Electronics repairers, gem setters and biology teachers work for hours on small things that need both hands. They need a stereo microscope for the bench that gives an upright, solid image, leaves room for tools under the head, and lets a camera record what the user sees. Magnification must change without steps and without refocusing. Users of different build and eyesight share one instrument.

Some work is too big for the base. The head must then swing off it, to any side, and look at work standing on the bench without the instrument falling over. It must not drop if a clamp is loosened by mistake. Two lamps must stay where they are pointed and dim together. Use is indoors, daily, with flux fumes and dust.

The maker is a precision turning and milling shop. Its mills index but cannot turn work while cutting, and it does not grind glass.

| Item | Target or limit |
|---|---|
| Volume | 3,000 a year |
| Magnification | 8x or less to 40x or more |
| Field at lowest power | at least 25 mm |
| Clear height under head | at least 90 mm |
| Room from view centre back to the stand | at least 85 mm |
| Focus travel | at least 45 mm |
| Focus knob torque | at most 0.6 N m, head not sinking |
| Eye spacing | 55 to 75 mm |
| Eyesight correction | 4 dioptres each way |
| Eyepiece slope | 40 to 50 degrees |
| Camera focus adjustment | at least 15 mm |
| Stability, head and lamps at any swing, 0.3 kg camera | stands on a 3 degree slope |
| Base | within 220 x 280 mm |
| Mass | at most 7 kg |
| Lamps | at most 8 W together; 100 to 240 V, IEC C7 cord |
| Must fit | 30 mm F8 eyepieces (image 10 mm below shoulder), 23.2 mm F8 camera tubes, M48 x 0.75 front lenses, 76 mm head rings, 95 mm stage plates |

The designer's answer:

**What the brief turns into**

The worst case for the stand is the head swung right behind its support. For the focus drive it is the head's weight, about 25 N, hanging in front of the slide. For the optics it is 40x, where any play shows.

**Design decisions**

1. **Two leaning microscopes.** One large front lens shared by both eyes would have to span both beams, about 39 mm, and each eye would look through its edge. Two 16 mm objectives, each used on its own axis, are ordinary achromats. Each beam leans 6 degrees. At 5 degrees the 23 mm cam sleeves would collide: their lower ends, 120 mm from the object, would have only 120 x tan 5 = 10.5 mm each to the middle, and need 11.5.

2. **Zoom by two sliding lenses in a cam.** A drum of fixed magnifiers changes in steps, so it is out. In each barrel one cell changes the power and a second holds focus. Their paths differ and are not straight, so each pin follows its own slot in a brass sleeve. The sleeve turns 240 degrees, and its slots are milled as six 40 degree arcs because the mill can only index. A spring pushes the cells apart, so each pin stays on one flank. One central gear turns both sleeves. A 16:28 bevel pair makes the knob's travel 240 x 30/42 x 28/16 = 300 degrees, so a single cross pin can stop it.

3. **Eye spacing by swinging.** Sliding each eyepiece 10 mm sideways would lengthen its light path by 10 mm and lose focus. Instead, a half-penta prism tilts each beam 45 degrees, and an 18 mm erecting prism shifts it 18 mm. The housing swivels about the incoming beam, so the path stays constant. Swinging 19 degrees each way moves each eye 2 x 18 x sin 19 = 11.7 mm.

4. **Eyesight correction by thread.** A 10x eyepiece has a focal length of 25 mm, so one dioptre needs 25²/1000 = 0.63 mm. The diopter ring moves the eyepiece 3 mm each way on a 2 mm pitch. A screw in a slot stops it from turning.

5. **Camera by a sliding mirror.** A fixed splitter would take light from the left eye all the time. A rod slides a mirror 22.6 mm into the left beam and a sprung ball holds both positions. The left eye is dark while the camera is in use, so the image isn't solid then; the buyer must say whether that will do.

6. **Rack focus with friction.** A 2 mm pitch screw needs 25 turns for 50 mm. A 20-tooth pinion of module 0.6 (radius 6 mm) needs 1.3. The head would drive it back with 25 N x 6 mm = 0.15 N m, so two wave washers at 140 N brake the shaft: 2 x 140 x 0.15 x 6.1 mm = 0.26 N m. Twisting the knobs against each other adjusts this. The slide is a 100 mm brass dovetail with a bronze gib and five set screws to take up wear.

7. **A round pillar, 31.9 mm steel with a 24 mm bore.** A key would stop the swing that the brief asks for. A 10 N push at the top of its 333 mm free height bends it 0.017 mm, seen as 0.8 mm at 45x. A solid pillar would show 0.5 mm but weigh 1.1 kg more, and a 20 mm bar would show 3.4 mm. A separate clamped collar under the focus block catches the head if the block's clamp is loosened.

8. **An iron base, at the expense of the mass target.** The base weighs 4.8 kg, with a 10 mm deck and a solid 30 mm front. IEC 61010-1 asks for 10 degrees of tilt. With head and lamps reversed and the camera on, a 254 mm base would hold the centre of mass 17 mm inside the rear feet, or about 5 degrees. This one reaches 23 mm further back: 17 + 23 mm, less 2 for the added iron, gives 38 mm, or about 11 degrees. At 277 mm it stays 3 mm short of the limit to allow for sand casting. An aluminium base of the same section, stretched backward to the full 220 x 280 mm, weighs 2.0 kg and would meet the mass limit at 9.7 - 4.8 + 2.0 = 6.9 kg. With the camera it would leave about 9 mm under a solid pillar. Under this one, 1.1 kg lighter and 35.5 mm ahead of the rear feet, it would leave only (8.3 x 9 - 1.1 x 35.5)/7.2 = 5 mm, or about 1 degree.

9. **Lamps on their own pillar ring.** They stay still while the head focuses. Two bought goosenecks hold by friction, if their maker's holding torque exceeds the lamp's pull. One potentiometer dims both. Mains is to stop at a plastic dimmer box on the bench, with only 12 V reaching the stand, but the converter and the LEDs aren't in the model yet.

**Making**

- Base: sand-cast grey iron, painted. It needs 2 degrees of draft, rounded inside corners and milled seats.
- Focus block, carriage, housings, prism covers, prism plate: die-cast A380, painted. They need draft, cored-out lumps and stock on machined faces.
- Tubes, diopter and cam rings, nose, objective cells, barrels: turned 6061, anodised except the camera tube, with thread reliefs.
- Zoom frame: 6061 flat bar, its seats cut on an angle plate.
- Cam sleeves, lens cells, central gear, rack, bushes, dovetail: brass. Cam gears and shafts: steel.
- Pillar: C45 bar, drilled from the top but solid round its bolt, ground and chromed.
- Knobs, stage plate, dimmer shells: moulded ABS, flame-retardant at the mains. Bevel gears: moulded acetal.
- Junction block: sawn 6063 extrusion.
- Bought: all glass, the nose glass in its threaded ring, pillar cap, goosenecks, star knobs, wave washers, standard screws, inlet, switch, cords.

**Assembly**

1. Load each barrel with its cam, cells, spring, pins and objective. Screw both into the frame and cement the inclining prisms.
2. Screw the nose under the lower housing. Put in the central gear and zoom frame, then the cross shaft and zoom knobs. Set both cams to equal power and tighten their gear screws.
3. Fit swivels, erecting prisms, covers and mirror carrier to the prism plate. Fit that and the camera port to the upper housing.
4. Close the housings on their dowels and insert the eyepieces. Screw in the nose glass.
5. Screw dovetail and rack to the carriage, slide it into the block, then add gib, stop bolt, pinion and knobs.
6. Wire and close the lamps, junction block and dimmer.
7. Bolt the pillar to the base from below. Add stage plate, clips, collar, focus block, lights, pillar cap and head.

**Check against the brief**

| Target | Verdict |
|---|---|
| Magnification | 7x to 45x by thin-lens estimate; to be tested. Steady focus isn't shown: the six arcs' error has to be worked out |
| Field | 20/0.7 = 28.6 mm by the same estimate; to be tested |
| Clear height | met, 98 mm under the nose glass |
| Work on the bench | met from 1 mm high: focus comes down to 88 - 62 (collar) - 25 (rack) = 1 mm |
| Room behind view centre | met, about 98 mm |
| Focus travel | met, 50 mm |
| Focus torque | 0.15 + 0.26 + about 0.1 slide friction = 0.5 N m greased; to be tested. Run dry, it can pass 0.6 until the tension is eased. Against sinking, 0.26 brakes 0.17 N m with the camera |
| Eye spacing | met, 53.7 to 77.1 mm |
| Eyesight | met, 3/0.63 = 4.8 dioptres |
| Eyepiece slope | met, 45 degrees |
| Camera adjustment | met, 20 mm |
| Stability | about 11 degrees estimated with the head at the pillar's top; to be tested |
| Base | met, 200 x 277 mm |
| Mass | **missed, 9.7 kg** |
| Lamps and supply | power and 100 to 240 V range not shown until LEDs and converter are chosen; C8 inlet for the C7 cord |
| Fits | met: 30.04 and 23.24 mm bores, image 10 mm below the shoulder, M48 x 0.75, 75.9 mm spigot, 95.6 mm recess |
| Volume | processes chosen for 3,000 a year; not costed |

**Weak spots**

- The bored pillar saves 1.1 kg and bends 1.5 times as much as a solid one, yet the mass is still 2.7 kg over the limit. The buyer must say whether 9.7 kg will do.
- At mid zoom the field's edge may get only a quarter of the centre's light. A ray trace must show which bore to widen.
- The lamps have no condenser, so brightness at high power must be tested.
- The aluminium nose turns in an aluminium ring and may gall; the ring needs a brass liner.
- The cam sleeve's end play rests on a light wave washer, whose 10 N must be checked against the pins' push.
- The nose would let dust in round the objectives, so a plain glass in its M48 x 0.75 thread closes it, unscrewed for front lenses. The glass may catch glare from the lamps. The selector rod's hole, 0.6 mm wider than the rod, still needs a dust seal.

**Next**

All four hold up the release.

1. Tilt the stand with the head reversed.
2. Get the buyer's answer on mass and the dark left eye.
3. Try the nose glass for glare from the lamps.
4. Choose and draw the LEDs and converter.

design.py (build123d, millimetres) builds the pieces and their assembly, and ends with product, the parts list, where each made piece names the folder of its shop programs. Its other words: bodies: what moves as one, the first standing still; joins: how the copies of a body hold; joints: a tree, each at 0 in the pose drawn; stops: copies that meet at the end of a range; couples: gears, screws, belts and cables; followers: pushed along until they touch; springs: their two ends; cables: drawn only; order: each copy with the way it comes from, and how far; show: about six seconds of the product at work; beside: lies by the product; pushed: stays until it is moved on; yearly: how many are made in a year; spec: the ratings, loads, sizes and flows of such a product; turn: leaves its place by turning. Part 1 of 3:

FILE: design.py
"""Trinocular stereo zoom microscope on a pillar stand, with two gooseneck lamps and their dimmer."""
from functools import cache
from itertools import accumulate
from math import acos, asin, atan, atan2, cos, degrees, pi, radians, sin, sqrt, tan

from build123d import *


X, Y, Z = Vector(1, 0, 0), Vector(0, 1, 0), Vector(0, 0, 1)
SIDES = (1, -1)  # right, left
CUT = Mode.SUBTRACT
PLAY = 0.05  # off a shaft that runs or slides
STOCK = 0.5  # on cast faces that are machined
PITCH = {1.6: 0.35, 2: 0.4, 2.5: 0.45, 3: 0.5, 4: 0.7, 5: 0.8, 6: 1, 10: 1.5}

# Stand
BASE_W, BASE_L, BASE_H, BASE_R, BASE_Y, FLOOR_GAP = 200, 277, 23, 22, 67, 2
BASE_WALL, BASE_DECK, BASE_TOE = 8, 10, 30  # iron, solid at the front, so that it outweighs the head swung behind the pillar
STAGE_Z = FLOOR_GAP + BASE_H
STAGE_D, STAGE_T, STAGE_SEAT, SOCKET_SEAT = 95, 3.5, 95.6, 44.4
FOOT_INSET, FOOT_SEAT, FOOT_SINK, FOOT_BOSS, BOLT_SEAT = 15, 19, 1, 28, 24
FEET = [(s * (BASE_W / 2 - FOOT_INSET), BASE_Y + t * (BASE_L / 2 - FOOT_INSET)) for s in SIDES for t in SIDES]
POST_X, POST_Y, POST_H, SPIGOT_D, SPIGOT_H = 51.5, 60, 8, 4.4, 1
CLIP_L, CLIP_W, CLIP_T, CLIP_TURN, CLIP_R, CLIP_ROOT, CLIP_TAIL, CLIP_LIP, CLIP_TIP, CLIP_CORNER = 68, 7, 0.5, 14, 2, 7, 6, 3, 35, 1.5
CLIP_DROP, CLIP_HOLE = degrees(asin(POST_H / CLIP_L)), SPIGOT_D + 0.3
CLIP_FREE = 8  # the leaf is bent so much further than it sits, and presses on the stage with 1 N
PILLAR_D, PILLAR_BORE, PILLAR_Y, PILLAR_TOP = 32, 24, 158, 380
SOCKET_D, SOCKET_H, SOCKET_FLOOR, SOCKET_Z = 44, 22.5, 3, STAGE_Z - STOCK
COLLAR_Z, COLLAR_H, COLLAR_SCREW = 109, 29.2, 9.5

# Focus mount
BLOCK_W, BLOCK_L, BLOCK_H, BLOCK_Y, BLOCK_Z, BLOCK_CLAMP = 60, 68, 100, 110, 138, 50
STROKE, SEAM, STOP_X, STOP_Z = 50, 0.3, -9.5, 54
DOVE_W, DOVE_T, DOVE_ANGLE = 54, 6, 60
GIB_T, GIB_SCREWS = 2, range(6, BLOCK_H, 22)  # a gib on the left flank takes up the slide's play and wear
DOVE_SCREWS = [(s * 19, z) for s in SIDES for z in (12, BLOCK_H - 12)]
RACK_M, RACK_W, RACK_L, RACK_GAPS, RACK_SCREW, PINION_TEETH = 0.6, 10, 84, 33, 37, 20
PINION_Y, PINION_Z, PINION_R, PINION_D = 16.5, 58, RACK_M * PINION_TEETH / 2, 8
RACK_PITCH = PINION_Y - PINION_R - DOVE_T
BUSH_D, BUSH_SEAT, BUSH_X, KNOB_X, KNOB_L, KNOB_HUB, KNOB_WELL, FOCUS_HUB_D = 14, 20, 29.3, 31, 38, 2.6, 25, 14
KEY_W, KEY_L, KEY_X, KEY_FLOOR, KEYWAY_TOP = 2, 8, 39, 2.8, 5  # standard DIN 6885 key for an 8 mm shaft
RING_D, RING_OD, RING_H, RING_Z, BACK_T, THUMB_Z = 76, 88, 20, BLOCK_Z + BLOCK_H, 10, -10

# Head
NOSE_FLANGE, NOSE_L, WORKING = 4, 50, 100
LOWER_Z, LOWER_H, LOWER_R, LOWER_BACK, HEAD_WALL, HEAD_FLOOR = RING_Z + NOSE_FLANGE, 34, 53, 58, 2.5, 3
UPPER_Z, UPPER_R, UPPER_BACK, APEX, EAVES = LOWER_Z + LOWER_H, 55, 60, 60, 27
INCLINE, FACE_Z, FACE_V, FACE_T = 45, 65, 38, 4.5  # the sloping face crosses the head's axis at FACE_Z; its middle is FACE_V down the slope
NOSE_SCREWS = [(35.5, a) for a in (30, 150, 270)]
CASE_SCREWS = [(s * x, y) for s in SIDES for x, y in ((44, -12), (39, 50))]
PORT_Y, PORT_Z, PORT_D, PORT_FOOT, PORT_L, PORT_SCREW, PORT_SLOT, PORT_TRAVEL, PORT_FLOOR = 29, 59.5, 43, 9, 48.5, 41.5, 34, 20, 1.8
CAMERA_Z, CAMERA_PRISM = 23.5, 14
CAMERA_BORE, F8 = 23.2, 0.04  # standard ISO 10937 tube, 23.2 F8

# Zoom: stations are distances from the object along each leaning beam
LEAN, OBJECT_Z = 6, RING_Z - NOSE_L - WORKING
F_OBJECTIVE, F_VARIATOR, F_COMPENSATOR, OBJECTIVE_AT, VARIATOR_POWER, GLASS = 33.5, 9, 37, 110.5, 2.55, 1.517
PRISM_AT, PRISM, PRISM_L, PRISM_YAW, PRISM_TILT = 182, 12, 26, 2.4, 1
PRISM_PATH = (1.707 / GLASS + 0.5) * PRISM  # as air, from the inclining prism's foot to the bend
BARREL_D, BARREL_BORE, BARREL_AT, BARREL_SEAT, BARREL_TOP = 20, 16, 113.5, 176.3, 180.8
CAM_D, CAM_AT, CAM_TOP, CAM_TURN, CAM_INDEXES, CAM_R, CAM_PIN, PIN_DROP = 23, 120, 174, 240, 6, 10.6, 2.5, 4.5
CAM_SLOT, GUIDE_W, CELL_ENDS, WAVE_GAP = 2.8, CAM_PIN + PLAY, (-7.2, 1.5), 0.5
GEAR_AT, GEAR_W, CAM_TEETH, IDLER_TEETH, BEVEL_TEETH, GEAR_M = 163, 4, 30, 42, (16, 28), 1
ZOOM_Y, ZOOM_Z, ZOOM_SEAT, ZOOM_KNOB_X, ZOOM_KNOB_L, ZOOM_HUB, ZOOM_SCREW, ZOOM_STOP_X = 32, 24, 49, 54.5, 29.5, 2.2, 19, -36
ZOOM_TURN = CAM_TURN * CAM_TEETH / IDLER_TEETH * BEVEL_TEETH[1] / BEVEL_TEETH[0]
FRAME_Z, FRAME_SIZE, FRAME_Y, FRAME_SCREW, STUD_Z, IDLER_Z, SHAFT_PIN, STOP_PIN = 20, (68, 40, 8), -5, (27, -20), 8, 9.6, 2, 3

# Prism housings and eyepieces: stations along the inclined beam
PLATE_T, PLATE_SCREWS, SWIVEL_AT, BOSS_T, SEAT_T, COVER_H, HUB_D, HUB_BORE, PORRO = 3.5, (-23, 26.5), 46.5, 7, 6, 43, 20, 15, 18
EYE_TURN, SWIVEL, SWIVEL_PIN, SWIVEL_SLOT = 4, (-19, 19), 19, 3.5
COVER_R, COVER_X, COVER_Y, COVER_FLAT, COVER_WALL, COVER_LIP, COVER_CORNERS = 34, 1.5, 4, 15.5, 2.3, 1.5, (10, 21)
DIOPTER, DIOPTER_PITCH, TUBE_D, GUIDE_Z, RING_SCREW_Z, LOCK_Z, EYEPIECE_Z, GUIDE_D = 3, 2, 33, 9, 15.5, 36, 38, 2.5
EYEPIECE_D, EYEPIECE_L, EYEPIECE_ROOM, FIELD, FIELD_DROP = 30, 20, 22, 20, 10  # standard ISO 10937 seat, 30 F8, with the image 10 under the shoulder
IMAGE_AT = PRISM_AT + PRISM_PATH + SWIVEL_AT + (4 / GLASS - 1) * PORRO + COVER_H + EYEPIECE_Z - FIELD_DROP  # the field stop, through both prisms
ROD_V, ROD_W, ROD_D, CARRIER_W, BALL_AT, CARRIER_KEY = 18, -15, 5, 18, (5, 19.5), (0, 16.5)

# Light
LIGHT_Z, LIGHT_Y, LIGHT_RING_D, LIGHT_RING_H, LIGHT_FLAT = 254.5, 204, 52, 14.5, 25
BOX_L, BOX_W, BOX_H, BOX_WALL, END_T, END_SCREW, JACK_AT = 69, 42, 33, 3, 3, 12, (12, -8)
LAMP_D, LAMP_L, CUP_L, LAMP_NECK, LED_BOARD_D, LED_BOARD_Z, BOARD_T, LED_PADS = 32, 34, 26, 8, 28, 19.5, 1.6, (-11.6, 20)
LAMP = {1: Pos(103, 0, 143) * Rot(-167, -39, -62), -1: Pos(-143, -45, 125) * Rot(-171, 80, -59)}
NECK_D, NECK_BORE, NECK_PITCH, NECK_THREAD, NECK_BALL, FERRULES = 8.2, 4, 2.4, 8, 7, (34, 14)
NECK_WAY = {1: [(133, 199, 239), (181, 179, 205), (183, 146, 170), (156, 99, 139)],
            -1: [(-135, 200, 243), (-154, 145, 218), (-148, 83, 200), (-140, 25, 189), (-130, -6, 165)]}
DIMMER_W, DIMMER_L, DIMMER_HALF, DIMMER_WALL, DIMMER_AT = 62, 104, 15, 2, (176, 34)
DIMMER_SCREWS = [(s * 24, t * 45) for s in SIDES for t in SIDES]
DRIVER_Z, DRIVER_T, ROCKER_AT, POT_AT, INLET_X = -10.5, 1.2, (7, -24.5), (-6, 35), 3
DRIVER_PADS = {"inlet": (-13, -33), "switch": (19, -33), "out": (14, 38)}  # pairs of wire pads
PAD_GAP = 7.5


# ---------------------------------------------------------------- features
def polar(r, angle):
    return Vector(r * cos(radians(angle)), r * sin(radians(angle)))


def turned(*outline, edge=0.3):
    """A body of revolution from (diameter, z) corners, listed anticlockwise; square outer edges are chamfered."""
    corners, points = [Vector(d / 2, z) for d, z in outline], []
    for a, b, c in zip(corners[-1:] + corners, corners, corners[1:] + corners[:1]):
        u, v = b - a, c - b
        square = edge and b.X > 0 and min(u.length, v.length) > 2.5 * edge and u.normalized().cross(v.normalized()).Z > 0.99
        points += [b - u.normalized() * edge, b + v.normalized() * edge] if square else [b]
    with BuildPart() as p:
        with BuildSketch(Plane.XZ):
            Polygon(*points, align=None)
        revolve(axis=Axis.Z)
    return p.part


def ring(od, bore, z0, z1, edge=0):
    return turned((bore, z0), (od, z0), (od, z1), (bore, z1), edge=edge)


def post(at, d, root, tip, draft=1.5):
    """An upright boss or core pin, d across at its tip."""
    h = abs(tip - root)
    return Solid.make_cone(d / 2 + h * tan(radians(draft)), d / 2, h, Plane((*at, root), z_dir=Z * (tip - root)))


def floors(p, axis, level, least=0):
    """The rims of a casting's flat floors at that level, to be rounded."""
    return [e for f in p.faces().filter_by(axis) if abs(f.center().dot(axis.direction) - level) < 0.01 and f.area > least for e in f.outer_wire().edges()]


def flutes(count, d, start, end):
    """Round grooves all round, each from one (radius, z) to another."""
    a, b = Vector(start[0], 0, start[1]), Vector(end[0], 0, end[1])
    groove = Solid.make_cylinder(d / 2, (b - a).length, Plane(a, z_dir=b - a))
    return [Rot(0, 0, 360 * (k + 0.5) / count) * groove for k in range(count)]


def hole(at, along, d, depth, **more):
    return dict(at=Vector(at), along=Vector(along), d=d, depth=depth, **more)


def tapped(at, along, m, length, pitch=None):
    pitch = pitch or PITCH[m]
    return hole(at, along, round(m - pitch, 2 if m < 3 else 1), length + 2 * pitch, tap=m, tap_depth=length, pitch=pitch)


def reamed(at, along, d, depth):
    return hole(at, along, round(d - (0.2 if d < 13 else 0.5), 1), depth, ream=d)


def radial(r, angle, z):
    """Place and direction of a hole that points at the axis."""
    return polar(r, angle) + Z * z, polar(-1, angle)


def drilled(holes):
    """The room that drills, reamers, taps and countersinks leave."""
    rooms = []
    for h in holes:
        d, mouth = h.get("ream", h["d"]), h.get("tap", h.get("ream", h["d"]))
        top = h.get("countersink", mouth)
        wall = [(top, -0.5), (top, 0), (mouth, (top - mouth) / 2)] if top > mouth else [(mouth, -0.5)]
        wall += [(mouth, h["tap_depth"]), (d, h["tap_depth"])] if "tap" in h else []
        tip = 0 if h.get("flat") else 0.3 * d
        rooms.append(Plane(h["at"], z_dir=h["along"]) * turned((0, -0.5), *wall, (d, h["depth"]), (0, h["depth"] + tip), edge=0))
    return rooms


def seated(h, depth=0):
    """The place of a screw or pin in that hole."""
    return Plane(h["at"] + h["along"] * depth, z_dir=-h["along"]).location


def thread(male, d, pitch, z0, z1, at=(0, 0)):
    return {"male": male, "d": d, "pitch": pitch, "from": [*at, z0], "to": [*at, z1]}


def involute(module, teeth, backlash):
    """Root, base, middle and tip of one flank, as (radius, half angle of the tooth)."""
    r = module * teeth / 2
    base, root = r * cos(radians(20)), r - 1.25 * module
    roll = lambda q: tan(acos(base / q)) - acos(base / q)
    half = lambda q: degrees((pi * module / 2 - backlash) / (2 * r) + roll(r) - roll(max(q, base)))
    return [(q, half(q)) for q in (root, max(base, root + 0.1), r, r + module)]


def gear(teeth, flank):
    with BuildSketch() as s:
        with BuildLine():
            for k in range(teeth):
                up, down = ([polar(r, 360 * k / teeth + way * a) for r, a in flank] for way in (-1, 1))
                for side in (up, down):
                    Line(side[0], side[1])
                    ThreePointArc(*side[1:])
                RadiusArc(up[3], down[3], -flank[3][0])
                RadiusArc(down[0], polar(flank[0][0], 360 * (k + 1) / teeth - flank[0][1]), -flank[0][0])
        make_face()
    return s.sketch


def driver_slot(z):
    return Solid.make_box(40, 1.5, 1.6, Plane((-20, -0.75, z - 0.8)))


# ---------------------------------------------------------------- stand
PAD_Z = BASE_H - 6
BASE_HOLES = [hole((0, PILLAR_Y, BASE_H), -Z, 11, 8), hole((0, 0, BASE_H - STAGE_T), -Z, 16, BASE_DECK),  # the push-out hole also clears the stage plate's gate
              *[tapped((s * POST_X, POST_Y, BASE_H), -Z, 4, BASE_DECK + 2) for s in SIDES]]
BASE_FOOT_HOLES = [hole((*at, FOOT_SINK), Z, 8.2, 9) for at in FEET]  # they grip the feet's rubber stems


@cache
def base_casting():
    under = BASE_H - BASE_DECK
    with BuildPart() as p:
        with BuildSketch(Pos(0, BASE_Y)):
            RectangleRounded(BASE_W, BASE_L, BASE_R)
        extrude(amount=BASE_H, taper=2)
        fillet(p.edges().group_by(Axis.Z)[-1], 2.5)
        with BuildSketch() as hollow:
            with Locations((0, BASE_Y + (BASE_TOE - BASE_WALL) / 2)):
                Rectangle(BASE_W - 2 * BASE_WALL, BASE_L - BASE_TOE - BASE_WALL)
            with Locations(*[at for at in FEET if at[1] > BASE_Y]):
                Circle(FOOT_BOSS / 2, mode=CUT)
            fillet(hollow.vertices(), 6)
        extrude(amount=under, taper=2.5, mode=CUT)
        fillet(floors(p, Axis.Z, under), 3)
    return p.part


def make_base():
    with BuildPart() as p:
        add(base_casting())
        add([ring(STAGE_SEAT, 0, BASE_H - STAGE_T, BASE_H + 1), Pos(0, PILLAR_Y) * ring(SOCKET_SEAT, 0, BASE_H - STOCK, BASE_H + 1)], mode=CUT)
        add([Pos(0, PILLAR_Y) * ring(BOLT_SEAT, 0, 0, PAD_Z), *[Pos(*at) * ring(FOOT_SEAT, 0, -1, FOOT_SINK) for at in FEET]], mode=CUT)
        add(drilled(BASE_HOLES + BASE_FOOT_HOLES), mode=CUT)
    return p.part


def make_stage_plate():
    return turned((0, 0), (STAGE_D, 0), (STAGE_D - 0.2, STAGE_T - 0.3), (STAGE_D - 0.8, STAGE_T), (0, STAGE_T), edge=0)


def make_clip_post():
    top = POST_H + SPIGOT_H  # the clip swings on a spigot, on which its screw seats
    return turned((0, -6), (4, -6), (4, -1.5), (3, -1.5), (3, 0), (7.5, 0), (7.5, POST_H), (SPIGOT_D, POST_H), (SPIGOT_D, top), (3, top), (3, 2.5), (2.5, 2.5), (2.5, 1.5), (0, 0.75))


def make_clip_screw():
    return turned((0, -4.5), (3, -4.5), (3, -1), (2.3, -1), (2.3, 0), (8, 0), (8, 3.2), (5.5, 3.2), (5.5, 5.7), (11, 5.7), (11, 8.2), (0, 8.2))


def make_clip():
    """The leaf runs along +x from its post, slopes down to the stage and ends in an upturned lip."""
    mid = CLIP_R + CLIP_T / 2
    with BuildPart() as p:
        with BuildSketch(Plane.XZ):
            with BuildLine():
                root = Line((-CLIP_TAIL, CLIP_T / 2), (CLIP_ROOT, CLIP_T / 2))
                knee = JernArc(root @ 1, root % 1, mid, -CLIP_DROP)
                leaf = PolarLine(knee @ 1, CLIP_L, -CLIP_DROP)
                toe = JernArc(leaf @ 1, leaf % 1, mid, CLIP_DROP + CLIP_TIP)
                lip = PolarLine(toe @ 1, CLIP_LIP, CLIP_TIP)
                offset(amount=CLIP_T / 2, kind=Kind.INTERSECTION)
            make_face()
        extrude(amount=CLIP_W / 2, both=True)
        for end in (Plane(Plane.XZ.from_local_coords(lip @ 1), z_dir=Plane.XZ.from_local_coords(lip % 1)), Plane(X * -CLIP_TAIL, z_dir=-X)):
            split(bisect_by=end, keep=Keep.BOTTOM)
        fillet([e for k in (0, -1) for e in p.faces().sort_by(Axis.X)[k].edges() if e.length < 1], CLIP_CORNER)
        Cylinder(CLIP_HOLE / 2, 2, mode=CUT)
    return p.part


PILLAR_Z = SOCKET_Z + SOCKET_FLOOR
LOCK_WASHER_T = 2.2  # standard DIN 127 B, pressed flat under the pillar's bolt


def make_pillar():
    d, h = PILLAR_D - 2 * PLAY, PILLAR_TOP - PILLAR_Z
    return turned((10, 0), (d - 1, 0), (d, 0.5), (d, h - 1.5), (d - 3, h), (PILLAR_BORE, h), (PILLAR_BORE, 46), (0, 39), (0, 30.5), (8.5, 28), (8.5, 24), (10, 24), edge=0)


def make_socket():
    return turned((11, 0), (SOCKET_D, 0), (SOCKET_D, SOCKET_H - 1), (SOCKET_D - 2, SOCKET_H), (PILLAR_D, SOCKET_H), (PILLAR_D, SOCKET_FLOOR), (11, SOCKET_FLOOR))


COLLAR_HOLES = [tapped(*radial(SOCKET_D / 2, angle, COLLAR_SCREW), m, 9) for angle, m in ((90, 6), (0, 4))]  # the small one stays empty


def make_collar():
    with BuildPart() as p:
        add(ring(SOCKET_D, PILLAR_D, 0, COLLAR_H, 0.5))
        add(drilled(COLLAR_HOLES), mode=CUT)
    return p.part


# ---------------------------------------------------------------- focus mount
CLAMP_BOSS, RACK_ROOM, FLANK = 7, (RACK_W + 2, PINION_Y - PINION_R + 2), 1 / tan(radians(DOVE_ANGLE))
BLOCK_HOLES = [tapped((0, BLOCK_L + CLAMP_BOSS, BLOCK_CLAMP), -Y, 6, 13.5), hole((BLOCK_W / 2, 4, BLOCK_H - 4), -X, 2.5, 5.5)]  # the small one oils the slide
GIB_TAPS = [tapped((-BLOCK_W / 2, DOVE_T / 2, z), X, 3, 7) for z in GIB_SCREWS]
GIB_SEATS = [hole(h["at"], X, 3.1, 5, flat=True) for h in GIB_TAPS]


def dovetail(width, y0, x=0):
    """The slide's section: widest at its back, DOVE_T inside the block."""
    neck = width / 2 - (DOVE_T - y0) * FLANK
    return [(x - neck, y0), (x + neck, y0), (x + width / 2, DOVE_T), (x - width / 2, DOVE_T)]


@cache
def block_casting():
    front = Plane((0, -STOCK, 0), x_dir=-X, z_dir=Y)
    low, high = STOP_Z - STROKE / 2 - 2.1, STOP_Z + STROKE / 2 + 2.1  # two ribs stop the bolt
    with BuildPart() as p:
        with BuildSketch(front):
            with Locations((0, BLOCK_H / 2)):
                RectangleRounded(BLOCK_W, BLOCK_H, 1)
        extrude(amount=BLOCK_L + STOCK, taper=0.5)
        add(Rot(-90, 0, 0) * post((0, -BLOCK_CLAMP), 12, BLOCK_L - 1, BLOCK_L + CLAMP_BOSS, 3))
        pockets = [(4, low - 4), (low, BLOCK_CLAMP - 2), (BLOCK_CLAMP + 2, high), (high + 4, BLOCK_H - 3.5)]  # a rib rings the pillar at the clamp
        for z0, z1, depth in [(*span, BLOCK_L - 3.6) for span in pockets] + [(low, high, PINION_Y + 9)]:
            with BuildSketch(front):
                with Locations((0, (z0 + z1) / 2)):
                    RectangleRounded(BLOCK_W - 12, z1 - z0, 3)
            extrude(amount=depth + STOCK, taper=1.2, mode=CUT)
        fillet(floors(p, Axis.Y, BLOCK_L - 3.6), 1)
        add(Rot(-90, 0, 0) * post((0, -BLOCK_CLAMP), 3.6, BLOCK_L + CLAMP_BOSS + 1, BLOCK_L - 1.5, 3), mode=CUT)
    return p.part


def make_focus_block():
    with BuildPart() as p:
        add(block_casting())
        split(bisect_by=Plane.XZ, keep=Keep.BOTTOM)
        with BuildSketch(Plane.XY.offset(-1)):
            Polygon(*dovetail(DOVE_W, -1), align=None)
            Rectangle(RACK_ROOM[0], 2 * RACK_ROOM[1])
            with Locations((0, PILLAR_Y - BLOCK_Y)):
                Circle(PILLAR_D / 2)
        extrude(amount=BLOCK_H + 2, mode=CUT)
        for s in SIDES:
            with Locations(Plane((s * BUSH_X, PINION_Y, PINION_Z), z_dir=X * s)):
                Cylinder(BUSH_SEAT / 2, 2, align=(Align.CENTER, Align.CENTER, Align.MIN), mode=CUT)
                Cylinder(BUSH_D / 2, 16, mode=CUT)
        add(drilled(BLOCK_HOLES + GIB_TAPS), mode=CUT)
    return p.part


BACK_Y = BLOCK_Y - SEAM
CARRIAGE_HOLES = [tapped(*radial(RING_OD / 2, angle, THUMB_Z), 4, 8) for angle in (0, 270)]
CARRIAGE_HOLES += [tapped((BLOCK_W / 2, 76, THUMB_Z), -X, 4, 6.5), hole((STOP_X, BACK_Y, STOP_Z - BLOCK_H), -Y, 4.5, BACK_T + 1)]
CARRIAGE_HOLES += [tapped((x, BACK_Y, z - BLOCK_H), -Y, 3, 7) for x, z in DOVE_SCREWS]

STOP_SEAT = hole((STOP_X, BACK_Y - BACK_T - 1, STOP_Z - BLOCK_H), Y, 7.6, 4.5, flat=True)

@cache
def carriage_casting():
    back, face = BACK_Y + STOCK, BACK_Y - BACK_T
    with BuildPart() as p:
        with BuildSketch(Plane.XY.offset(STOCK)):
            with Locations((0, back / 2 + 11)):
                Rectangle(BLOCK_W, back - 18)
        extrude(amount=-BLOCK_H - STOCK, taper=0.6)
        with BuildSketch(Plane.YZ) as side:
            Polygon((0, 1), (0, -RING_H), (35, -RING_H), (face - 1, -30), (face, -BLOCK_H), (back, -BLOCK_H), (back, 1), align=None)
            fillet(side.vertices().sort_by_distance((face, -30))[0], 9)
        extrude(amount=BLOCK_W, both=True, mode=Mode.INTERSECT)
        with BuildSketch(Plane.XY.offset(-40)) as hollow:  # the arm is cored from below
            with Locations((0, (face - 0.9 + 20) / 2)):
                Rectangle(BLOCK_W - 7.5, face - 0.9 - 20)
            fillet(hollow.vertices(), 2)
        extrude(amount=36.5, taper=1.6, mode=CUT)
        with BuildSketch(Plane.XY.offset(STOCK)):
            Circle(RING_OD / 2 + 0.6)
            Rectangle(RING_OD, RING_OD, mode=Mode.INTERSECT)
        extrude(amount=-RING_H - STOCK, taper=1.2)
        add(post((0, 0), RING_D - 2.6, -RING_H - 5, 1, 2), mode=CUT)
        pockets = [(s * x, z, w, 17) for s in SIDES for x, w in ((8.5, 13), (24.5, 4.5)) for z in (-12, -88)]
        pockets += [(0, -33, 51, 18), (0, -64.5, 51, 23), (-20.5, -47.5, 10, 5), (11, -47.5, 29, 5)]
        for x, z, w, h in pockets:
            with BuildSketch(Plane((x, back + 0.5, z), x_dir=-X, z_dir=-Y)):
                RectangleRounded(w, h, 2)
            extrude(amount=7, taper=4, mode=CUT)
        fillet(floors(p, Axis.Y, back - 6.5) + floors(p, Axis.Z, -3.5), 1)
        add(Rot(-90, 0, 0) * post((STOP_X, BLOCK_H - STOP_Z), 2, back + 0.5, back - 6, 3), mode=CUT)
    return p.part


def make_carriage():
    with BuildPart() as p:
        add(carriage_casting())
        split(bisect_by=Plane.XY, keep=Keep.BOTTOM)
        split(bisect_by=Plane.XZ.offset(-BACK_Y), keep=Keep.TOP)
        Cylinder(RING_D / 2, 2 * RING_H + 4, mode=CUT)
        add(drilled(CARRIAGE_HOLES + [STOP_SEAT]), mode=CUT)
    return p.part


DOVE_HOLES = [hole((x, DOVE_T, z), -Y, 3.4, DOVE_T + 1, countersink=6.9) for x, z in DOVE_SCREWS]
DOVE_HOLES += [hole((0, -SEAM, PINION_Z + s * RACK_SCREW), Y, 3.4, DOVE_T + 1, countersink=6.9) for s in SIDES] + [tapped((STOP_X, -SEAM, STOP_Z), Y, 4, DOVE_T + 2)]
SLIDE_W, DOVE_LAND = DOVE_W - GIB_T - PLAY, 0.25
GIB = [((DOVE_T - y) * FLANK - DOVE_W / 2 + x, y) for x, y in ((0, 0.2), (GIB_T, 0.2), (GIB_T, DOVE_T - 0.2), (0, DOVE_T - 0.2))]


def make_dovetail():
    with BuildPart() as p:
        with BuildSketch():
            Polygon(*dovetail(SLIDE_W, -SEAM, GIB_T / 2), align=None)
            with Locations((GIB_T / 2, 0)):
                Rectangle(SLIDE_W - 2 * DOVE_LAND, 20, mode=Mode.INTERSECT)
        extrude(amount=BLOCK_H)
        add(drilled(DOVE_HOLES), mode=CUT)
    return p.part


def make_gib():
    """The tips of its set screws lie in pockets, so that it stays in the block."""
    with BuildPart() as p:
        with BuildSketch():
            Polygon(*GIB, align=None)
        extrude(amount=BLOCK_H)
        add(drilled(GIB_SEATS), mode=CUT)
    return p.part


RACK_HOLES = [tapped((0, 0, s * RACK_SCREW), Y, 3, 6.5) for s in SIDES]


def make_rack():
    slope = tan(radians(20))
    half = lambda y: pi * RACK_M / 4 + 0.02 + y * slope
    with BuildPart() as p:
        Box(RACK_W, RACK_PITCH + RACK_M, RACK_L, align=(Align.CENTER, Align.MIN, Align.CENTER))
        with BuildSketch(Plane.YZ):
            with Locations((RACK_PITCH, 0)), GridLocations(0, pi * RACK_M, 1, RACK_GAPS):
                Polygon(*[(y, way * half(y)) for y, way in ((-1.25 * RACK_M, -1), (RACK_M, -1), (RACK_M, 1), (-1.25 * RACK_M, 1))], align=None)
        extrude(amount=RACK_W, both=True, mode=CUT)
        add(drilled(RACK_HOLES), mode=CUT)
    return p.part


PINION_W, PINION_SEAT, PINION_END = 12, KNOB_X + KNOB_WELL, 65.5
TENSION_THREAD = thread(True, PINION_D, 1.25, PINION_SEAT - 2, PINION_END)  # the right knob screws along the shaft; the left one is keyed to it
PINION_TAP, NUT_FLATS, NUT_POCKET = tapped((0, 0, -PINION_SEAT), Z, 5, 9), 13, 4.5


def key():
    with BuildPart() as p:
        with BuildSketch(Plane.YZ.offset(KEY_FLOOR)):
            SlotOverall(KEY_L, KEY_W, rotation=90)
        extrude(amount=KEY_W)
    return p.part


def make_pinion_shaft(d=PINION_D - PLAY):
    start, relief = TENSION_THREAD["from"][2], 2
    with BuildPart() as p:
        add(turned((0, -PINION_SEAT), (d, -PINION_SEAT), (d, start - relief), (6.2, start - relief), (6.2, start), (PINION_D, start), (PINION_D, PINION_END), (0, PINION_END)))
        with BuildSketch():
            add(gear(PINION_TEETH, involute(RACK_M, PINION_TEETH, 0.04)))
        extrude(amount=PINION_W / 2, both=True)
        add([Pos(0, 0, -KEY_X) * key(), *drilled([PINION_TAP])], mode=CUT)
    return p.part


def make_pinion_bush():
    bore, seat = PINION_D + 0.03, BUSH_D + 0.06  # the bore closes up as the bush is pressed in
    return turned((bore, -7), (seat, -7), (seat, 0), (19, 0), (19, 2), (bore, 2))


def make_focus_hub():
    """The knob's knurled brass insert, which bears on the thrust washer"""
    with BuildPart() as p:
        add(ring(FOCUS_HUB_D, PINION_D, KNOB_HUB, KNOB_WELL))
        Box(KEYWAY_TOP, KEY_W + PLAY, 2 * KNOB_WELL, align=(Align.MIN, Align.CENTER, Align.CENTER), mode=CUT)
    return p.part


def make_focus_knob():
    floor = KNOB_WELL + NUT_POCKET
    with BuildPart() as p:
        with BuildSketch(Plane.XZ) as s:
            Polygon((24.2, 0), (26.5, 0), (26.3, 5), (24.6, 7), (23.2, KNOB_L), (19, KNOB_L), (19, KNOB_L - 3), (10, KNOB_L - 3), (9.85, floor), (6, floor), (6, KNOB_WELL),
                    (FOCUS_HUB_D / 2, KNOB_WELL), (FOCUS_HUB_D / 2, 10), (9.4, 10), (9.7, floor - 2.5), (12.1, floor - 2.5), (12.3, KNOB_L - 5.5),
                    (20.6, KNOB_L - 5.5), (21.8, 6), (24, 3.5), align=None)
            fillet(s.vertices().sort_by_distance((23.2, KNOB_L))[0], 3)
        revolve(axis=Axis.Z)
        with BuildSketch(Plane.XY.offset(KNOB_WELL)):  # the pocket in which the right knob turns the tension nut
            RegularPolygon(NUT_FLATS / 2, 6, major_radius=False)
        extrude(amount=NUT_POCKET, taper=-1, mode=CUT)
        add(flutes(16, 1.4, (24.7, 7.5), (23.2, KNOB_L)), mode=CUT)
    return p.part


def make_knob_cap():
    """A soft plug, 4 % over the well's size."""
    return turned((16.4, -5), (19.6, -5), (20.7, -4), (20.8, 0), (37.4, 0), (37.2, 2.7), (0, 2.7), (0, 0), (16, 0), edge=0)


# ---------------------------------------------------------------- head housings
def head_plan(r, back, corner):
    """Round in front; the sides close in toward the square back."""
    a, b = polar(r, 6), Vector(r / cos(radians(6)) - back * tan(radians(6)), back)
    with BuildSketch() as s:
        with BuildLine():
            ThreePointArc((-a.X, a.Y), (0, -r), a)
            FilletPolyline(a, b, (-b.X, back), (-a.X, a.Y), radius=corner)
        make_face()
    return s.sketch


NOSE_HOLES = [tapped(polar(*at) + Z * NOSE_FLANGE, -Z, 3, 7) for at in NOSE_SCREWS]
AUXILIARY = thread(False, 48, 0.75, -NOSE_L, 4.5 - NOSE_L)  # standard M48 x 0.75 for auxiliary lenses


def make_nose():
    d, z = RING_D - 2 * PLAY, -NOSE_L
    with BuildPart() as p:
        add(turned((48, z), (53.5, z), (53.5, z + 2), (52, z + 2), (52, z + 8), (63, z + 8), (d, -RING_H - 2), (d, 0), (84.5, 0), (84.5, NOSE_FLANGE),
                   (62, NOSE_FLANGE), (62, -RING_H - 6), (54, z + 11), (48.4, z + 11), (48.4, z + 4.5), (48, z + 4.5)))
        add(drilled(NOSE_HOLES), mode=CUT)
    return p.part


LOWER_HOLES = [hole(polar(*at) + Z * HEAD_FLOOR, -Z, 3.4, 4) for at in NOSE_SCREWS] + [hole((*at, LOWER_H), -Z, 3.4, 5) for at in CASE_SCREWS]
FRAME_POSTS = [(s * FRAME_SCREW[0], FRAME_SCREW[1]) for s in SIDES]
FRAME_TAPS = [tapped((*at, FRAME_Z), -Z, 3, 8) for at in FRAME_POSTS]
STUD_HOLE = reamed((0, ZOOM_Y, STUD_Z), -Z, 5, 10)
CASE_SEAT, ZOOM_SPOT = LOWER_H - 4, 13
CASE_DOWELS = [hole((*at, LOWER_H), -Z, 5, 2.2, flat=True) for at in CASE_SCREWS[::3]]  # hollow dowels round two of the screws locate the upper housing


@cache
def lower_casting():
    stop = radians(180 - ZOOM_TURN / 2)
    with BuildPart() as p:
        with BuildSketch(Plane.XY.offset(LOWER_H + STOCK)):
            add(head_plan(LOWER_R, LOWER_BACK, 5))
        extrude(amount=-LOWER_H - STOCK, taper=1.2)
        fillet(p.edges().group_by(Axis.Z)[0], 1.5)
        with BuildSketch(Plane.XY.offset(LOWER_H + STOCK)):
            add(head_plan(LOWER_R - HEAD_WALL, LOWER_BACK - HEAD_WALL, 3))
        hollow = extrude(amount=HEAD_FLOOR - LOWER_H - STOCK, taper=1.7, mode=Mode.PRIVATE)
        for x, y in CASE_SCREWS:  # lugs
            with BuildSketch(Plane((x * 1.2, y * 1.16 if y > 0 else y, 0))):
                RectangleRounded(29, 29 if y > 0 else 12.8, 6)
            hollow -= extrude(amount=LOWER_H + 1, taper=1.7, mode=Mode.PRIVATE)
        add(hollow, mode=CUT)
        add([post(at, 6, 2, FRAME_Z + STOCK) for at in FRAME_POSTS] + [post((0, ZOOM_Y), 9, 2, STUD_Z + STOCK, 3)])
        for x, w, l, top in ((45.9, 3.6, 14, LOWER_H - 2), (-45.9, 3.6, 14, LOWER_H - 2), (ZOOM_STOP_X - 3.5, 13, 2 * (6 * sin(stop) - STOP_PIN / 2) / cos(stop), ZOOM_Z - 6)):
            with BuildSketch(Plane((x, ZOOM_Y, top), x_dir=X, z_dir=-Z)):  # bearing pads and the zoom's stop
                Rectangle(w, l)
            extrude(amount=top - 2, taper=-1.7)
        add([post(at, 6, -1, CASE_SEAT, 1.8) for at in CASE_SCREWS] + [post((0, ZOOM_Y), 3.4, STUD_Z + 1, 2, 3)], mode=CUT)
        with BuildSketch(Plane.XY.offset(HEAD_FLOOR + 1)):
            SlotOverall(62, 32)
        extrude(amount=-HEAD_FLOOR - 2, taper=4, mode=CUT)
        fillet(floors(p, Axis.Z, HEAD_FLOOR), 1)
    return p.part


def make_lower_housing():
    with BuildPart() as p:
        add(lower_casting())
        split(bisect_by=Plane.XY.offset(LOWER_H), keep=Keep.BOTTOM)
        add([Pos(h["at"]) * ring(10, 0, 0, 1) for h in (*FRAME_TAPS, STUD_HOLE)], mode=CUT)
        for s in SIDES:
            with Locations(Plane((s * ZOOM_SEAT, ZOOM_Y, ZOOM_Z), z_dir=X * s)):
                Cylinder(ZOOM_SPOT / 2, 3, align=(Align.CENTER, Align.CENTER, Align.MIN), mode=CUT)
                Cylinder(3, 16, mode=CUT)
        add(drilled(CASE_DOWELS + LOWER_HOLES + FRAME_TAPS + [STUD_HOLE]), mode=CUT)
    return p.part


def beam(side):
    """From the object up one leaning beam."""
    return Pos(0, 0, OBJECT_Z) * Rot(0, side * LEAN, 0)


def prism_seat(side):
    """Yawed and tilted so that both images leave their prisms level with the eyes, whose axes meet at 8 degrees."""
    return Pos(point(beam(side), 0, 0, PRISM_AT)) * Rot(0, side * PRISM_TILT, 0) * Rot(0, 0, -side * PRISM_YAW)


def inclined(side):
    """From the inclining prism toward the eye: its two mirror faces turn beam and image about their common edge."""
    seat = prism_seat(side)
    skew = seat.inverse() * beam(side) * Pos(0, 0, PRISM_AT)
    return seat * Pos(0, 0, 1.207 * PRISM) * Rot(INCLINE, 0, 0) * Pos(0, 0, -PRISM_PATH) * skew * Pos(0, 0, PRISM_PATH)


UPPER = Pos(0, 0, UPPER_Z)
FACE = Pos(0, 0, FACE_Z) * Rot(INCLINE, 0, 0) * Pos(0, -FACE_V)  # in the upper housing
PLATE = UPPER * FACE


def point(place, *xyz):
    return (place * Pos(*xyz)).position


def way(place, axis=Z):
    return point(place, axis) - place.position


WINDOW, WINDOW_CORNERS = (78, 40.5, 3.25), (12, 5)  # width, height and middle; lower and upper corners
UPPER_DOWELS = [hole((*at, 0), Z, 5, 3) for at in CASE_SCREWS[::3]]
UPPER_HOLES = [tapped((*at, 0), Z, 3, 10) for at in CASE_SCREWS] + [tapped(point(FACE, 0, v, 0), -way(FACE), 3, 6.5) for v in PLATE_SCREWS]
UPPER_HOLES += [tapped((0, PORT_Y, PORT_Z), -Z, 26, 8, 1), hole(point(FACE, -54, ROD_V, ROD_W), X, ROD_D + 0.6, 6)]


def upper_body(wall, face, round_):
    """The housing's outside, or with a wall its inside."""
    rise = FACE_Z - face * sqrt(2)
    with BuildPart() as p:
        with BuildSketch():
            add(head_plan(UPPER_R - wall, UPPER_BACK - wall, 6 - wall))
        extrude(amount=APEX + 1, taper=1.2 if wall else 1)
        with BuildSketch(Plane.YZ) as s:
            top = APEX - wall
            Polygon((-60, -1), (62, -1), (62, EAVES - 1.13 * wall), (0, top), (top - rise, top), (-60, rise - 60), align=None)
            if not wall:
                fillet(s.vertices().group_by(Axis.Y)[-1], 3)
        extrude(amount=60, both=True, mode=Mode.INTERSECT)
        if round_:
            fillet([e for f in p.faces() if f.normal_at().Z > 0.3 for e in f.edges() if e.bounding_box().size.Y > 0.01 or e.center().Y > 50], round_)
    return p.part


@cache
def upper_casting():
    with BuildPart() as p:
        add(upper_body(0, -STOCK, 2))
        add(post((0, PORT_Y), PORT_D - 0.5, 20, PORT_Z + STOCK, 1))
        add([upper_body(HEAD_WALL, FACE_T, 1), post((0, PORT_Y), PORT_D - 7, 20, PORT_Z - 5.5, 2)], mode=CUT)
        add([post(at, 7.5, APEX, 0, 1.2) & upper_body(1, 1, 0) for at in CASE_SCREWS])
        add(post((0, PORT_Y), 23.4, PORT_Z - 6, PORT_Z + 1, 3), mode=CUT)
        with BuildSketch(Pos(0, -24, 20)):
            RectangleRounded(WINDOW[0] - 6, 17, 5)
        extrude(amount=32, taper=2.5, mode=CUT)
    return p.part


def window(inset=0):
    with BuildSketch() as s:
        with Locations((0, WINDOW[2])):
            Rectangle(WINDOW[0] - 2 * inset, WINDOW[1] - 2 * inset)
        for end, r in zip((0, -1), WINDOW_CORNERS):
            if r > inset:
                fillet(s.vertices().group_by(Axis.Y)[end], r - inset)
    return s.sketch


def make_upper_housing():
    with BuildPart() as p:
        add(upper_casting())
        split(bisect_by=Plane(FACE), keep=Keep.BOTTOM)
        add(Pos(0, PORT_Y) * ring(PORT_D + 2, 0, PORT_Z, PORT_Z + 1), mode=CUT)
        with BuildSketch(FACE):
            add(window())
        extrude(amount=-FACE_T - 1, mode=CUT)
        add(drilled(UPPER_DOWELS + UPPER_HOLES), mode=CUT)
    return p.part


# ---------------------------------------------------------------- zoom
def lens_stations(turn):
    """Variator and compensator at a turn of the cam: the image stays put from 0.7x to 4.5x; thin lenses"""
    m = VARIATOR_POWER ** (sin(2.2 * turn / CAM_TURN) / sin(1.1))
    variator = OBJECTIVE_AT + 1 / (1 / F_OBJECTIVE - 1 / OBJECTIVE_AT) - F_VARIATOR * (1 + 1 / m)
    throw = IMAGE_AT - variator + F_VARIATOR * (1 + m)
    return variator, IMAGE_AT - (throw + sqrt(throw ** 2 - 4 * F_COMPENSATOR * throw)) / 2


CAM_STEP = CAM_TURN / CAM_INDEXES
CAM_ANGLES = [CAM_STEP * (k + 0.5) - CAM_TURN / 2 for k in range(CAM_INDEXES)]
CAM_DATUM = reamed(*radial(CAM_D / 2, 180, 5), 2, 3)  # all indexes are taken from this hole
GEAR_LASH, GEAR_HUB_D, GEAR_HUB, GEAR_SCREWS, GEAR_POCKET = 0.15, 27.4, 3, (CAM_ANGLES[0], CAM_ANGLES[-1]), 0.5
GEAR_SCREW_Z, GEAR_SEAT_R = GEAR_W + GEAR_HUB / 2, (CAM_D - PLAY) / 2
# the gear's screws drive in flat pockets, wide enough to time the gear by 4 degrees each way
CAM_POCKETS = [hole(*radial(GEAR_SEAT_R, angle, GEAR_AT - CAM_AT + GEAR_SCREW_Z), 3.5, GEAR_POCKET, flat=True) for angle in GEAR_SCREWS]


def cam_arc(angle, lens):
    """The middle line (across, station) of one slot, as seen from that index angle: the zoom spring holds the pin's ball on its outer flank."""
    ball = Edge.make_three_point_arc(*[(CAM_R * sin(radians(a)), lens_stations(angle + a)[lens] - PIN_DROP - CAM_AT) for a in (-CAM_STEP / 2 - 0.3, 0, CAM_STEP / 2 + 0.3)])
    return Edge.make_three_point_arc(*[ball @ t + (ball % t).cross(Z) * (lens - 0.5) * (CAM_SLOT - CAM_PIN) for t in (0, 0.5, 1)])


def make_cam_sleeve():
    seat, h = GEAR_AT - CAM_AT, CAM_TOP - CAM_AT
    with BuildPart() as p:
        add(turned((BARREL_D, 0), (CAM_D, 0), (CAM_D, seat - 1), (CAM_D + 1, seat - 1), (CAM_D + 1, seat), (CAM_D - PLAY, seat), (CAM_D - PLAY, h), (BARREL_D, h)))
        for angle in CAM_ANGLES:  # the slots are milled at six indexes
            with BuildSketch(Rot(0, 0, angle) * Plane.YZ.offset(7).location):
                for lens in (0, 1):
                    SlotArc(cam_arc(angle, lens), CAM_SLOT)
            extrude(amount=6, mode=CUT)
        add(drilled([CAM_DATUM, *CAM_POCKETS]), mode=CUT)
    return p.part


GEAR_HOLES = [tapped(*radial(GEAR_HUB_D / 2, angle, GEAR_SCREW_Z), 2, 3.5) for angle in GEAR_SCREWS]  # tightened in mesh, at equal magnification in both eyes


def make_cam_gear():
    with BuildPart() as p:
        with BuildSketch():
            add(gear(CAM_TEETH, involute(GEAR_M, CAM_TEETH, GEAR_LASH)))
            Circle(CAM_D / 2, mode=CUT)
        extrude(amount=GEAR_W)
        add(ring(GEAR_HUB_D, CAM_D, GEAR_W, GEAR_W + GEAR_HUB))
        add(drilled(GEAR_HOLES), mode=CUT)
    return p.part


BARREL_THREADS = [thread(True, 19, 0.5, 0, CAM_AT - BARREL_AT), thread(True, 20, 0.75, BARREL_SEAT - BARREL_AT + 1.3, BARREL_TOP - BARREL_AT)]
GUIDE_SLOT = [lens_stations(turn)[lens] - PIN_DROP - BARREL_AT + more for turn, lens, more in ((-CAM_TURN / 2, 0, -0.4), (0, 1, 0.4))]


def make_barrel():
    """It screws into the frame up to its collar, which sets its direction."""
    d, (foot, top, seat, h) = BARREL_D - PLAY, (at - BARREL_AT for at in (CAM_AT, CAM_TOP + WAVE_GAP, BARREL_SEAT, BARREL_TOP))
    with BuildPart() as p:
        add(turned((BARREL_BORE, 0), (19, 0), (19, foot), (18.2, foot), (18.2, foot + 1), (d, foot + 1), (d, top), (CAM_D, top), (CAM_D, seat),
                   (18.8, seat), (18.8, seat + 1.3), (20, seat + 1.3), (20, h), (BARREL_BORE, h), edge=0.2))
        with BuildSketch(Plane.YZ.offset(6)):
            with Locations((0, sum(GUIDE_SLOT) / 2)):
                SlotCenterToCenter(GUIDE_SLOT[1] - GUIDE_SLOT[0], GUIDE_W, rotation=90)
        extrude(amount=6, mode=CUT)
    return p.part


CAM_RING_THREAD = thread(False, 19, 0.5, -2.5, 0)


def make_cam_ring():
    """It holds the cam sleeve up against its wave washer."""
    with BuildPart() as p:
        add(ring(CAM_D, 19, -2.5, 0, 0.2))
        add(driver_slot(-2.5), mode=CUT)
    return p.part


CELL_D = BARREL_BORE - PLAY
CELL_HOLE = tapped(*radial(CELL_D / 2, 0, -PIN_DROP), 2, 4)
PIN_BALL, PIN_CROWN, PIN_SLOT, PIN_THREAD = CAM_R - CELL_D / 2, 0.675, (1, 0.4), thread(True, 2, 0.4, -3, -1)

ZOOM_SPRING = lens_stations(0)[1] + CELL_ENDS[0] - lens_stations(0)[0] - CELL_ENDS[1]
ZOOM_SPRING_D, ZOOM_WIRE = 14.6, 0.6  # the coil has room to swell in the barrel as it is pressed


def make_lens_cell():
    low, high = CELL_ENDS
    with BuildPart() as p:
        add(turned((10, low), (CELL_D, low), (CELL_D, high), (12, high), (12, -1), (10, -1)))
        add(drilled([CELL_HOLE]), mode=CUT)
    return p.part


def cam_pin_blank():
    """A shoulder screw: its shank runs in the barrel's slot, and its ball in the cam."""
    low, top = PIN_BALL - PIN_CROWN, PIN_BALL + PIN_CROWN
    neck = 2 * sqrt((CAM_PIN / 2) ** 2 - PIN_CROWN ** 2)
    with BuildPart() as p:
        add(turned((0, -3), (1.6, -3), (2, -2.8), (2, -1), (1.4, -1), (1.4, 0), (CAM_PIN, 0), (CAM_PIN, low - 0.75), (neck, low - 0.75), (neck, low), (0, low), edge=0))
        with BuildSketch(Plane.XZ):
            with BuildLine():
                Polyline((neck / 2, low), (0, low), (0, top), (neck / 2, top))
                ThreePointArc((neck / 2, top), (CAM_PIN / 2, PIN_BALL), (neck / 2, low))
            make_face()
        revolve(axis=Axis.Z)
    return p.part


def make_cam_pin():
    with BuildPart() as p:
        add(cam_pin_blank())
        with Locations((0, 0, PIN_BALL + PIN_CROWN)):
            Box(PIN_SLOT[0], 4, 2 * PIN_SLOT[1], mode=CUT)
    return p.part


def make_zoom_spring():
    """It presses both cells apart, each onto one flank of its cam slot."""
    return ring(ZOOM_SPRING_D, ZOOM_SPRING_D - 2 * ZOOM_WIRE, 0, ZOOM_SPRING)


OBJECTIVE_SEAT, OBJECTIVE_TOP, OBJECTIVE_END = BARREL_AT - OBJECTIVE_AT - 0.7, CAM_AT - OBJECTIVE_AT - 3.2, -4
OBJECTIVE_THREADS = [thread(False, 17.5, 0.5, OBJECTIVE_END, -2), thread(False, 19, 0.5, OBJECTIVE_SEAT + 1, OBJECTIVE_TOP)]
OBJECTIVE_HOLES = [tapped(*radial(10.7, angle, 0), 1.6, 3.5) for angle in (30, 150, 270)]


def make_objective_cell():
    """Its thread on the barrel focuses this side by 0.7 each way, and three screws centre its lens by 0.2; all are then locked."""
    end, seat, top = OBJECTIVE_END, OBJECTIVE_SEAT, OBJECTIVE_TOP
    with BuildPart() as p:
        add(turned((17.5, end), (21.4, end), (21.4, top), (19, top), (19, seat + 1), (19.2, seat + 1), (19.2, seat), (14, seat), (14, 1.5), (16.4, 1.5), (16.4, -1.1), (17.7, -1.1),
                   (17.7, -2), (17.5, -2), edge=0.2))
        add(drilled(OBJECTIVE_HOLES), mode=CUT)
    return p.part


def make_objective_ring():
    with BuildPart() as p:
        add(ring(17.5, 14, OBJECTIVE_END, -1.5, 0.3))
        add(driver_slot(OBJECTIVE_END), mode=CUT)
    return p.part


FRAME, FRAME_T = Pos(0, 0, LOWER_Z + FRAME_Z), FRAME_SIZE[2]
FRAME_HOLES = [hole((*at, FRAME_T), -Z, 3.4, FRAME_T + 1) for at in FRAME_POSTS]
BARREL_SEATS = [FRAME.inverse() * beam(s) * Pos(0, 0, BARREL_SEAT) for s in SIDES]
PRISM_SEATS, PRISM_BED, BED_AT = [FRAME.inverse() * prism_seat(s) for s in SIDES], (PRISM_L + 10, PRISM + 1, 3), (2, 0.5)


def barrel_holes(seat):
    return [hole(point(seat, 0, 0, -3), way(seat), CAM_D + 1, 3, flat=True), tapped(seat.position, way(seat), 20, FRAME_T, 0.75) | {"d": 19, "ream": 19.2}]


def make_zoom_frame():
    with BuildPart() as p:
        with Locations((0, FRAME_Y)):
            Box(*FRAME_SIZE, align=(Align.CENTER, Align.CENTER, Align.MIN))
        for side, seat in zip(SIDES, PRISM_SEATS):  # each prism is cemented in a bed, against its front edge
            with BuildSketch(seat * Pos(side * BED_AT[0], BED_AT[1])):
                RectangleRounded(*PRISM_BED)
            extrude(amount=3, mode=CUT)
        add(drilled(FRAME_HOLES + [h for seat in BARREL_SEATS for h in barrel_holes(seat)]), mode=CUT)
    return p.part


IDLER_W, IDLER_SEAT, IDLER_H = 2.5, 3.9, 7


def make_gear_stud():
    h, top = IDLER_Z - STUD_Z, IDLER_Z - STUD_Z + IDLER_H + 0.1
    return turned((0, -7), (5.03, -7), (5.03, 0), (10, 0), (10, h), (6 - PLAY, h), (6 - PLAY, top), (4, top), (4, top + 0.75), (6 - PLAY, top + 0.75), (6 - PLAY, top + 1.9), (0, top + 1.9))


def make_central_gear():
    with BuildPart() as p:
        with BuildSketch():
            add(gear(IDLER_TEETH, involute(GEAR_M, IDLER_TEETH, GEAR_LASH)))
            Circle(3, mode=CUT)
        extrude(amount=IDLER_W)
        add(turned((6, IDLER_W), (16, IDLER_W), (16, IDLER_SEAT), (12.1, IDLER_SEAT), (12.1, IDLER_H), (6, IDLER_H), edge=0))
    return p.part


def bevel_teeth(teeth, mate, far, near):
    """The toothed cone between two planes under its apex, which is the origin."""
    cone = atan(teeth / mate)
    back, flank = GEAR_M * teeth / 2 / cos(cone), []
    for r, half in involute(GEAR_M, teeth / cos(cone), GEAR_LASH):
        flank.append((r * cos(cone) / (GEAR_M * mate / 2 - (r - back) * sin(cone)), half / cos(cone)))
    with BuildPart() as p:
        for depth in (far, near):
            with BuildSketch(Plane.XY.offset(-depth)):
                add(gear(teeth, [(slope * depth, half) for slope, half in flank]))
        loft(ruled=True)
    return p.part


WHEEL_BACK, PINION_BACK = ZOOM_Z - IDLER_Z - IDLER_SEAT, GEAR_M * BEVEL_TEETH[1] / 2
BEVEL_PIN = reamed(*radial(6, 0, -PINION_BACK - 3.5), SHAFT_PIN, 13)


def make_bevel_wheel():
    with BuildPart() as p:
        add(bevel_teeth(*BEVEL_TEETH[::-1], WHEEL_BACK, 4.5))
        add(turned((12, -WHEEL_BACK), (29, -WHEEL_BACK), (28.8, -5), (22.4, -5), (21.6, 3 - WHEEL_BACK), (12, 3 - WHEEL_BACK), edge=0), mode=Mode.INTERSECT)
    return p.part


def bevel_pinion_moulding():
    with BuildPart() as p:
        add(Rot(0, 0, 180 / BEVEL_TEETH[0]) * bevel_teeth(*BEVEL_TEETH, PINION_BACK, 10.5))
        add(post((0, 0), 11.7, -PINION_BACK, -PINION_BACK - 7, 1))
        add(post((0, 0), 6, -10, -PINION_BACK - 7, 0.5), mode=CUT)
    return p.part


def make_bevel_pinion():
    with BuildPart() as p:
        add(bevel_pinion_moulding())
        add(drilled([BEVEL_PIN]), mode=CUT)
    return p.part


SHAFT_END = ZOOM_KNOB_X + ZOOM_SCREW + 4
SHAFT_HOLES = [tapped(*radial(3, 0, z), m, 7.5) for z, m in ((PINION_BACK + 3.5, SHAFT_PIN), (ZOOM_STOP_X, STOP_PIN))]
SHAFT_WASHER, CLIP_GROOVE = 1.6, 0.75
SHAFT_CLIPS = {1: ZOOM_SEAT + SHAFT_WASHER, -1: ZOOM_SEAT + WAVE_GAP + SHAFT_WASHER}  # the left wave washer draws the right clip home, which places the pinion


def zoom_shaft_blank():
    return ring(6 - PLAY, 0, -SHAFT_END, SHAFT_END, 0.5)


def make_zoom_shaft():
    with BuildPart() as p:
        add(zoom_shaft_blank())
        add([ring(7, 4, *sorted((s * x, s * (x + CLIP_GROOVE)))) for s, x in SHAFT_CLIPS.items()], mode=CUT)
        with Locations(*[(3.5, 0, s * (SHAFT_END - 3)) for s in SIDES]):
            Box(2, 8, 10, mode=CUT)
        add(drilled(SHAFT_HOLES), mode=CUT)
    return p.part


ZOOM_HUB_D, ZOOM_HUB_TOP = 12, ZOOM_KNOB_L - 2.5
TICK_ANGLES, TICK_R, TICK_Z, TICK_L, TICK_DEPTH = [k * ZOOM_TURN / 6 for k in range(-3, 4)], 16.1, 7.5, 3, 0.3
ZOOM_HUB_HOLES = [tapped(*radial(ZOOM_HUB_D / 2, angle, ZOOM_SCREW), 3, 4.5) for angle in (0, 180)]
ZOOM_KNOB_HOLES = [hole(*radial(16, angle, ZOOM_SCREW), 3.3, 3.5) for angle in (0, 180)]


def zoom_hub_blank():
    return ring(ZOOM_HUB_D, 6, -ZOOM_HUB, ZOOM_HUB_TOP)


def make_zoom_hub():
    """The knob's knurled brass insert"""
    with BuildPart() as p:
        add(zoom_hub_blank())
        add(drilled(ZOOM_HUB_HOLES), mode=CUT)
    return p.part


@cache
def zoom_knob_moulding():
    l, d, top, foot = ZOOM_KNOB_L, ZOOM_HUB_D, ZOOM_HUB_TOP, ZOOM_SCREW + 2.5
    with BuildPart() as p:
        add(turned((28, 0), (32.4, 0), (31.4, l - 1), (29.6, l), (0, l), (0, top), (d, top), (d, foot), (d + 4.6, foot), (d + 5, top), (26.8, top), edge=0))
        add(flutes(14, 4, (17, 14), (16.5, l + 1)), mode=CUT)
    return p.part
